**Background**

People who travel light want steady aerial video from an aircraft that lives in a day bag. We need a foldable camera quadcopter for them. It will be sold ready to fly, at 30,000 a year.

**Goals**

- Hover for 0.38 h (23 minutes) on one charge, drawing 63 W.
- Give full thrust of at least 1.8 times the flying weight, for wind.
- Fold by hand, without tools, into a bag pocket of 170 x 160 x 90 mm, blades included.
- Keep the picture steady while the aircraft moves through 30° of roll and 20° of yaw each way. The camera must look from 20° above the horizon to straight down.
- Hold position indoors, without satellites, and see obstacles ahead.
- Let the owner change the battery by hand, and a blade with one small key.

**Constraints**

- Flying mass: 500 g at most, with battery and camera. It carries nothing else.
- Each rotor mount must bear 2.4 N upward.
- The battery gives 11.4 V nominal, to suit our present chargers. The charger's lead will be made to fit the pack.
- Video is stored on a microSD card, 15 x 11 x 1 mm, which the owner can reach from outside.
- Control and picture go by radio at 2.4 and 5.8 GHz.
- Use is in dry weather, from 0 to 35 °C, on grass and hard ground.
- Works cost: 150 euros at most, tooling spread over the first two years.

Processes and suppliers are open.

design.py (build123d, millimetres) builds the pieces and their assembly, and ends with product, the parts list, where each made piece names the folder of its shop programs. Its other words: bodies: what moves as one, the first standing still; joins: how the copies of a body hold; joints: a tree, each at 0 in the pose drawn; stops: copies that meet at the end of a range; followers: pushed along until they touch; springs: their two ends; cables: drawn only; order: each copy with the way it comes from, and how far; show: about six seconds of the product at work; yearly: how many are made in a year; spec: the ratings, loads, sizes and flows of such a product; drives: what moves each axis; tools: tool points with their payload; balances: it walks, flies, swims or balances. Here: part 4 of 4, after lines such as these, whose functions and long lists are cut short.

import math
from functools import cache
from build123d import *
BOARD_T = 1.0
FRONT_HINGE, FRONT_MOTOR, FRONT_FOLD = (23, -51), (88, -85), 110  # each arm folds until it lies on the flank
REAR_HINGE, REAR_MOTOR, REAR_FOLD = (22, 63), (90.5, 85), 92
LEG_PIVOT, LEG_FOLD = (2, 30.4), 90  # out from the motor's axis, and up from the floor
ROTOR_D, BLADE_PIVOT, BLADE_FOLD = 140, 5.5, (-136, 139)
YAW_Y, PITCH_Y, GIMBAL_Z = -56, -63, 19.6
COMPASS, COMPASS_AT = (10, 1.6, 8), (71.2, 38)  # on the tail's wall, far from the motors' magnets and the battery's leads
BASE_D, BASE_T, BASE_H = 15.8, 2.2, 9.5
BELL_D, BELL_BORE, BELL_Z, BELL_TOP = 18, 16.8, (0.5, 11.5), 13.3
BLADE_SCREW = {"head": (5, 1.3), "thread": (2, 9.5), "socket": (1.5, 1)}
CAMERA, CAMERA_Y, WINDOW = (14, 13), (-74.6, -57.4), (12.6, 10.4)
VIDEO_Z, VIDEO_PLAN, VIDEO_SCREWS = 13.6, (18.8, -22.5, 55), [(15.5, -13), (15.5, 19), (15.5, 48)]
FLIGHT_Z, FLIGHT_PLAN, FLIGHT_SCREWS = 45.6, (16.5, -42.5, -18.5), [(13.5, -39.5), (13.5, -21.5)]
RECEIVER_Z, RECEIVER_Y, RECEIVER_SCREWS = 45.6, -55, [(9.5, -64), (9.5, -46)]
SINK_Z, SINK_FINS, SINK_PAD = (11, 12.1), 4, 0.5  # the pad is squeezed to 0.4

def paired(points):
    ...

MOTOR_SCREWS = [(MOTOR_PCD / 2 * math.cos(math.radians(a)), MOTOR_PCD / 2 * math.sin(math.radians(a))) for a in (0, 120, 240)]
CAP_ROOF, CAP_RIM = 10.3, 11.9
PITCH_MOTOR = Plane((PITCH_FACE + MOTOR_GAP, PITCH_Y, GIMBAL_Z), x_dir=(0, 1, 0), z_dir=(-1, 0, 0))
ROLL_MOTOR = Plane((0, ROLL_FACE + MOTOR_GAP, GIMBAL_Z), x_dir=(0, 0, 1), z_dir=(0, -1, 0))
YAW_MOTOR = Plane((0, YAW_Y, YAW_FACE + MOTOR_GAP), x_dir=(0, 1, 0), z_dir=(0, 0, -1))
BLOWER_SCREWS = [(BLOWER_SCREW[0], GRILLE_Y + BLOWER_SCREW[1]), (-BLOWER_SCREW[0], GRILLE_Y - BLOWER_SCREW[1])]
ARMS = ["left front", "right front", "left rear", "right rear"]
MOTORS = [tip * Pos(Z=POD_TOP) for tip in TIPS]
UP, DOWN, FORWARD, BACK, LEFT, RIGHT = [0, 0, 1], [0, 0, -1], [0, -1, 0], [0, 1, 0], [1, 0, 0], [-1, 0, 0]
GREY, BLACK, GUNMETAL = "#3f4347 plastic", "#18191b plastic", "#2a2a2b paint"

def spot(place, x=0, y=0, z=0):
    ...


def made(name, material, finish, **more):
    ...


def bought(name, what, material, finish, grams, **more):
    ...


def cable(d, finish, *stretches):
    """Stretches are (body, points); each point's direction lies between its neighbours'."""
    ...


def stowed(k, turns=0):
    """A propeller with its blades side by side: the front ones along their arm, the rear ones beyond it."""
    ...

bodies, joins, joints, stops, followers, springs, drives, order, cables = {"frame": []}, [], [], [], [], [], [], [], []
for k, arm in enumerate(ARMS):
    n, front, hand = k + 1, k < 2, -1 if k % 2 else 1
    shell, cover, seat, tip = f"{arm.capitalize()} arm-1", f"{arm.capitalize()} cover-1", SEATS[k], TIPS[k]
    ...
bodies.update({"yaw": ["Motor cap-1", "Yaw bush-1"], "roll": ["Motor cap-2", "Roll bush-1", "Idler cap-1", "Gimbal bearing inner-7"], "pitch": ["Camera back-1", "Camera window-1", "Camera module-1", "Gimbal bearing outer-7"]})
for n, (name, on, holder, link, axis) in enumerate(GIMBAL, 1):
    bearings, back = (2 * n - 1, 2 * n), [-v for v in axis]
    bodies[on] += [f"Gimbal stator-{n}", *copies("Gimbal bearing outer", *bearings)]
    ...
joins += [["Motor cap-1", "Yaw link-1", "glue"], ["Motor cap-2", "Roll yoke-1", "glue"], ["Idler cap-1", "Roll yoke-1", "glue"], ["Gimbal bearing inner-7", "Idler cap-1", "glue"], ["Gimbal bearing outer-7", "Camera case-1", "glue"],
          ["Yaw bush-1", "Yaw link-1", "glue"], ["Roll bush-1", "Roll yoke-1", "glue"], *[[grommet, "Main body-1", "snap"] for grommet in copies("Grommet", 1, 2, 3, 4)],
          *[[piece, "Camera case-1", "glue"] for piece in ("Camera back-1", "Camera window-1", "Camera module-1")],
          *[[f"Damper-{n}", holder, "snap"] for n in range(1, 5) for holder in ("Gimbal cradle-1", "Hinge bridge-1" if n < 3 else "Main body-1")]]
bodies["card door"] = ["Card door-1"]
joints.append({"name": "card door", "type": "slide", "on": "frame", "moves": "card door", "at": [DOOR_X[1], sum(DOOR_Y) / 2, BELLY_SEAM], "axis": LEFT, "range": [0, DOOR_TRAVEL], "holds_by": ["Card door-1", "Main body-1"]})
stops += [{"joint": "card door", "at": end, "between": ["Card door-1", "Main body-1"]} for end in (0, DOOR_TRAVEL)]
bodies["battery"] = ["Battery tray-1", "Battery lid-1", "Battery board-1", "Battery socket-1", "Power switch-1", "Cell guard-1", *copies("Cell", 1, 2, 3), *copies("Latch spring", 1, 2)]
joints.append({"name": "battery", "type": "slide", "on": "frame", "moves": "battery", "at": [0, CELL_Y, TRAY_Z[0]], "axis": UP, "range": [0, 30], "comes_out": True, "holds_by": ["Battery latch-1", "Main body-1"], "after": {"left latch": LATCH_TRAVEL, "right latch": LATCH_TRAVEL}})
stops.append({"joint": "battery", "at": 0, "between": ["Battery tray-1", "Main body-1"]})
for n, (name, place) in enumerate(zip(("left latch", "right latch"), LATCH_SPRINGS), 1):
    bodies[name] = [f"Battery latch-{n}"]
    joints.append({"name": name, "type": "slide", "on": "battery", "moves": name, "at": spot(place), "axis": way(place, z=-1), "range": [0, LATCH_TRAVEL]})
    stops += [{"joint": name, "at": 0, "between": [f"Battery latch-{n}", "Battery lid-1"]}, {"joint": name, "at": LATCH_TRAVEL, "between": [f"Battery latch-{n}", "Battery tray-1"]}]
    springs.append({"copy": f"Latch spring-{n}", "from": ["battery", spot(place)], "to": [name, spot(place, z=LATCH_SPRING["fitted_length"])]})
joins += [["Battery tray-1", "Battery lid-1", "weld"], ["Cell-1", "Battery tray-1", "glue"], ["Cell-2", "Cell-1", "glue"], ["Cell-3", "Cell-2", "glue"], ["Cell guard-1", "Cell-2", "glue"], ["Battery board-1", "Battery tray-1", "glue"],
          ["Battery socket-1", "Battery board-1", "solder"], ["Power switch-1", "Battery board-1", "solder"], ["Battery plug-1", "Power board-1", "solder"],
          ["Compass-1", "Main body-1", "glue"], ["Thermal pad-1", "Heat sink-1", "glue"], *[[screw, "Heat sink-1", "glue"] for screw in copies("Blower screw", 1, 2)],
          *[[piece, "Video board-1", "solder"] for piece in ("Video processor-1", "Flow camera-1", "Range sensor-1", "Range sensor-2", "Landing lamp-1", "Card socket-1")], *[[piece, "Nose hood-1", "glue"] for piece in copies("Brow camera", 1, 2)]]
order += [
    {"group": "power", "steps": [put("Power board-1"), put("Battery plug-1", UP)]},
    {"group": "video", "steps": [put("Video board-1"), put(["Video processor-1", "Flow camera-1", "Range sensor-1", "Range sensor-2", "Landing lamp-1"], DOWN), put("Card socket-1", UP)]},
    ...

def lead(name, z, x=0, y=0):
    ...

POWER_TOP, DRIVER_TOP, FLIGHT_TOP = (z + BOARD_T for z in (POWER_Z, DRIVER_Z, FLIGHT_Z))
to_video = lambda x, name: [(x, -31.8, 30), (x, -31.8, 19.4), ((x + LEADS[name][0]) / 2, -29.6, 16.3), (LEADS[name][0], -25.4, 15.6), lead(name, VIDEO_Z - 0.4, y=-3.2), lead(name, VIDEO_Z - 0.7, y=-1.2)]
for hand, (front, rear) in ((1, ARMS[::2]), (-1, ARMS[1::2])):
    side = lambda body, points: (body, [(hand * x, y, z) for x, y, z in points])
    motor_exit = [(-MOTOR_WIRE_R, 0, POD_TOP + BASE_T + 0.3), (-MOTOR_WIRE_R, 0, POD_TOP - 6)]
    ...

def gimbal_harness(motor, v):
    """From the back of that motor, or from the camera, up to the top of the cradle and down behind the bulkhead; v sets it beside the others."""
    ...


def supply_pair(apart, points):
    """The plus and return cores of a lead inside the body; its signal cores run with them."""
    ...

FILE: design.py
cables += [
    cable(0.7, "black rubber", *gimbal_harness(None, 0.63), ("frame", to_video(3.5, "camera"))),
    *[cable(d, "black rubber", *gimbal_harness(motor, v), ("frame", [(v, -32.2, 32.8), (v, -31.4, 29), lead("gimbal harness", DRIVER_TOP + 0.7, v, -1.2)]))
      for motor, d, v in ((None, 0.25, 0.15), (PITCH_MOTOR, 0.5, -0.23), (ROLL_MOTOR, 0.5, -0.73), (YAW_MOTOR, 0.5, -1.3))],
    *supply_pair((0.65, 0, 0), [lead("flight supply", FLIGHT_Z - 2.3), (-3.5, -31.6, 36), (-3.5, -31.7, 22), (-1.6, -31.2, 19.6), lead("power to flight", POWER_TOP + 0.9)]),
    *supply_pair((0.8, 0, 0), [lead("flight to gimbal", FLIGHT_Z - 2.3), (-8, -23, 37), lead("gimbal supply", DRIVER_TOP + 2.3)]),
    *supply_pair((0.8, 0, 0), [lead("receiver", FLIGHT_TOP + 2.3), (0, -41.4, 50.8), (0, -44.4, 49.8), (0, -45.6, RECEIVER_Z + BOARD_T)]),
    *supply_pair((0, 0.5, 0.5), [lead("power to video", POWER_TOP + 0.7), (15.6, 14.4, 18.7), (18.4, 16.4, 18.3), (18.8, 22, 17.2), (18.8, 30, 16.2), (19.8, 34, 14.6), (19.2, 35, 12.6), lead("video supply", VIDEO_Z - 1.8, 1.2)]),
    *supply_pair((0.65, 0, 0), [(0, COMPASS_AT[0] - 1.1, COMPASS_AT[1] + COMPASS[2] - 1), (0, 67.6, 48), (0, 63, 48.4), (0, 59, 43), (0, 57.7, 24), (0.6, 57.7, 18), (5, 57, 13.4), lead("compass", VIDEO_Z - 1.8, y=1.2)]),
    *supply_pair((0, 0.7, 0), [(-9.3, -0.6, 10.4), (-11, 2.6, 10.2), (-13.6, 3.6, 10.4), lead("blower", VIDEO_Z - 2.3, 1, -0.4)]),
]

SHELLS = ["Nose hood", "Top cover", "Chin", "Belly cover", "Battery tray", "Battery lid"]
AIRFRAME = ["Main body", "Tail cover", *[f"{arm.capitalize()} {piece}" for arm in ARMS for piece in ("arm", "cover")], "Left rear knuckle", "Right rear knuckle", "Leg", "Leg lid", "Leg bracket"]
ROTOR_KIT = "frameless brushless motor 1406, 9 wound teeth and 12 magnets in a plated sleeve, 1500 rpm/V, 0.65 ohm, class H winding, 11.4 V, 2.8 A and 21 W continuous in the rotor's wash, 4.1 A peak"
GIMBAL_KIT = "brushless gimbal motor 1002 with hollow shaft and Hall sensors, 10 mN m an ampere, 5.5 ohm, 3.3 V 1 W, 3 mN m continuous, 6 peak, 100 rpm under load"
tapped = lambda d, pitch, spots, z0, z1: [{"male": False, "d": d, "pitch": pitch, "from": [x, y, z0], "to": [x, y, z1]} for x, y in spots]
pieces = {}
for entry in [
    *[made(name, "PC-ABS", GREY) for name in SHELLS], *[made(name, "PA6-GF30", GREY) for name in AIRFRAME],
    *[made(name, "PA6-GF30", BLACK) for name in ("Hinge bridge", "Gimbal cradle", "Blade CW", "Blade CCW")],
    *[made(name, "stainless steel 420", "stainless steel") for name in ("Front cam", "Rear cam", "Sliding cam", "Hinge cap")],
    made("Battery latch", "acetal (POM)", GREY), made("Leg shoe", "acetal (POM)", BLACK),
    *[made(name, "PC-ABS", "#2a2a2b plastic") for name in ("Camera case", "Camera back", "Motor cap", "Idler cap")],
    made("Card door", "TPE", GREY), made("Damper", "silicone", "black rubber"),
    *[made(name, "spring steel", "steel") for name in ("Hinge spring", "Latch spring", "Leg spring")],
    *[made(name, "aluminium A380", GUNMETAL) for name in ("Yaw link", "Roll yoke")], made("Propeller hub", "aluminium A380", "#18191b paint"),
    made("Heat sink", "aluminium A380", "aluminium", threads=tapped(1.6, 0.35, BLOWER_SCREWS, SINK_Z[0], VIDEO_Z - 0.2)),
    made("Motor base", "aluminium 6061-T6", "aluminium", threads=tapped(2, 0.4, MOTOR_SCREWS, 0, BASE_T)),
    made("Bell cap", "aluminium 6061-T6", "aluminium", threads=tapped(2, 0.4, paired([(BLADE_PIVOT, 0)]), BELL_TOP, CAP_ROOF)),
    made("Motor shaft", "stainless steel 420", "stainless steel"),
    made("Blade screw", "bolt steel 23MnB4", "blackened steel", threads=[{"male": True, "d": 2, "pitch": 0.4, "from": [0, 0, -1], "to": [0, 0, -BLADE_SCREW["thread"][1]]}]),
    *[made(f"{name} board", "FR4", "green") for name in ("Power", "Video", "Flight", "Gimbal", "Battery")],
    bought("Stator", ROTOR_KIT, "copper", "copper", 4.8),
    bought("Magnet ring", ROTOR_KIT, "steel", "chrome", 5.2),
    *[bought(f"Rotor bearing {ring}", "ball bearing MR52ZZ 2x5x2.5", "steel", "steel", grams) for ring, grams in (("outer", 0.14), ("inner", 0.05))],
    *[bought(f"Gimbal bearing {ring}", "ball bearing MR63 3x6x2, open, greased", "steel", "steel", grams) for ring, grams in (("outer", 0.15), ("inner", 0.05))],
    bought("Gimbal stator", GIMBAL_KIT, "copper", "copper", 1.4), bought("Gimbal rotor", GIMBAL_KIT, "steel", "steel", 1.3),
    bought("Gimbal clip", "crescent retaining ring for a 3 mm shaft, 0.3 thick", "spring steel", "blackened steel", 0.02),
    bought("Camera module", "4K camera module with lens, image board and inertial sensor, 3.3 V 0.5 W", "plastic", "#101018 plastic", 2.5), bought("Camera window", "coated cover glass 11.8 x 9.8 x 0.6", "glass", "clear", 0.17),
    bought("Brow camera", "obstacle camera module, one MIPI lane, with frame sync, 3.3 V 0.1 W", "plastic", "#08080a plastic", 0.3), bought("Flow camera", "optical flow camera module, 3.3 V 0.1 W", "plastic", "#08080a plastic", 1),
    bought("Range sensor", "ultrasonic range sensor 7 mm, 3.3 V 0.02 W", "aluminium", "#08080a plastic", 0.8), bought("Landing lamp", "LED with lens, white, 3 V 20 mA", "plastic", "#1c1c20 plastic", 0.3),
    bought("Card socket", "microSD card socket, push-push, 15 x 14 x 1.8", "steel", "steel", 0.5),
    bought("Arm lamp", "LED module, 5 V 20 mA", "plastic", "white plastic", 0.1), bought("Antenna", "strip antenna 2.4 and 5.8 GHz", "FR4", "black plastic", 0.3),
    bought("Video processor", "4K video processor 12 x 12 with 1 GB of LPDDR4 stacked in its package, 2 W", "plastic", "black plastic", 0.4), bought("Blower", "blower fan 20 x 20 x 4, 5 V 0.3 W", "plastic", "black plastic", 2),
    bought("Receiver", "satellite receiver module with patch antenna and shield, 3.3 V 0.15 W", "ceramic", "#c8b9a0 plastic", 7),
    bought("Compass", "three-axis compass module 10 x 8, I2C, 3.3 V 0.01 W", "FR4", "green", 0.2),
    bought("Cell", "lithium polymer cell 103560, 3.8 V 2400 mAh, 10 C", "lithium polymer", "aluminium", 46),
    bought("Cell guard", "self-adhesive insulating paper tape, 17 wide, 0.25 thick", "card", "green", 0.15),
    bought("Battery plug", "battery blade plug, 6 ways, 2.5 pitch, 25 A", "brass", "brass", 1), bought("Battery socket", "battery blade socket with 0.6 lead-in, 6 ways, 2.5 pitch, 25 A", "plastic", "black plastic", 1),
    bought("Power switch", "tactile switch with cap, 12 V 50 mA", "plastic", "black plastic", 0.3),
    bought("Thermal pad", "self-adhesive thermal pad 12 x 12 x 0.5, 3 W/mK", "silicone", "grey rubber", 0.2),
    bought("Grommet", "cable grommet, bore 2.7, for a 4.5 hole in a 1.2 wall", "rubber", "black rubber", 0.06),
    *[bought(f"{axis} bush", f"flanged cable grommet 2 x 3 x {long}", "TPE", "black rubber", 0.02) for axis, long in (("Yaw", 1), ("Roll", 2.8))],
    bought("Leg pin", "slotted spring pin ISO 8752 1.5 x 8", "spring steel", "blackened steel", 0.07),
    bought("Side screw", "countersunk thread-forming screw 1.4 x 4.5", "steel", "blackened steel", 0.06, threads=[{"male": True, "d": 1.4, "pitch": -0.45, "from": [0, 0, -0.6], "to": [0, 0, -4.5]}]),
    *[{name: {"bought": what, "finish": "blackened steel"}} for name, what in {
        "Shaft clip": "DIN6799 1.5", "Hinge clip": "DIN6799 1.5", "Motor screw": "ISO7045 M2x4", "Blower screw": "ISO7045 M1.6x3",
        "Arm screw": "TAPPING 1.4x5", "Bracket screw": "TAPPING 1.4x5", "Receiver screw": "TAPPING 1.4x4.5", "Bridge screw": "TAPPING 1.7x6", "Top screw": "TAPPING 1.7x6",
        "Tail screw": "TAPPING 1.7x5", "Belly screw": "TAPPING 1.7x5", "Board screw": "TAPPING 1.7x4.5", "Video screw": "TAPPING 1.7x6"}.items()],
]:
    pieces.update(entry)

spun = lambda turns: {f"{arm} rotor": 360 * turns for arm in ARMS}
folds = lambda arms, angle: {f"{arm} fold": angle for arm in arms}
packed = {joint: angle for k in range(4) for joint, angle in stowed(k, 6).items()}
product = {
    "name": "Folding camera quadcopter",
    "yearly": 30000,
    "pieces": pieces, "bodies": bodies, "joins": joins, "joints": joints, "stops": stops, "followers": followers, "springs": springs, "drives": drives, "cables": cables, "order": order,
    "balances": True,
    "tools": [{"on": "Camera case-1", "at": [0, CAMERA_Y[0], GIMBAL_Z], "payload_kg": 0}],  # the camera is all that it carries
    "show": [{"move": {**spun(2), "yaw": 20, "roll": -25, "pitch": -20}, "seconds": 1, "steady": True},
             {"move": {**spun(4), "yaw": -20, "roll": 25, "pitch": 90}, "seconds": 1, "steady": True},
             {"move": {**spun(6), "yaw": 0, "roll": 0, "pitch": 0}, "seconds": 1, "steady": True},
             {"move": {**packed, "left front leg": LEG_FOLD, "right front leg": LEG_FOLD}, "seconds": 0.6},
             {"move": folds(ARMS[:2], FRONT_FOLD), "seconds": 0.6}, {"move": folds(ARMS[2:], REAR_FOLD), "seconds": 0.7},
             {"move": folds(ARMS[2:], 0), "seconds": 0.6}, {"move": folds(ARMS[:2], 0), "seconds": 0.5},
             {"move": {**dict.fromkeys(packed, 0), **spun(7), "left front leg": 0, "right front leg": 0}, "seconds": 0.6}],
    "spec": {"grams": 437, "size": [None, None, 70], "volts": 11.4, "watts": 63, "run_hours": 0.38,
             "loads": [{"on": f"Motor base-{k + 1}", "newtons": 2.4, "way": UP, "at": spot(MOTORS[k])} for k in range(4)]},
}
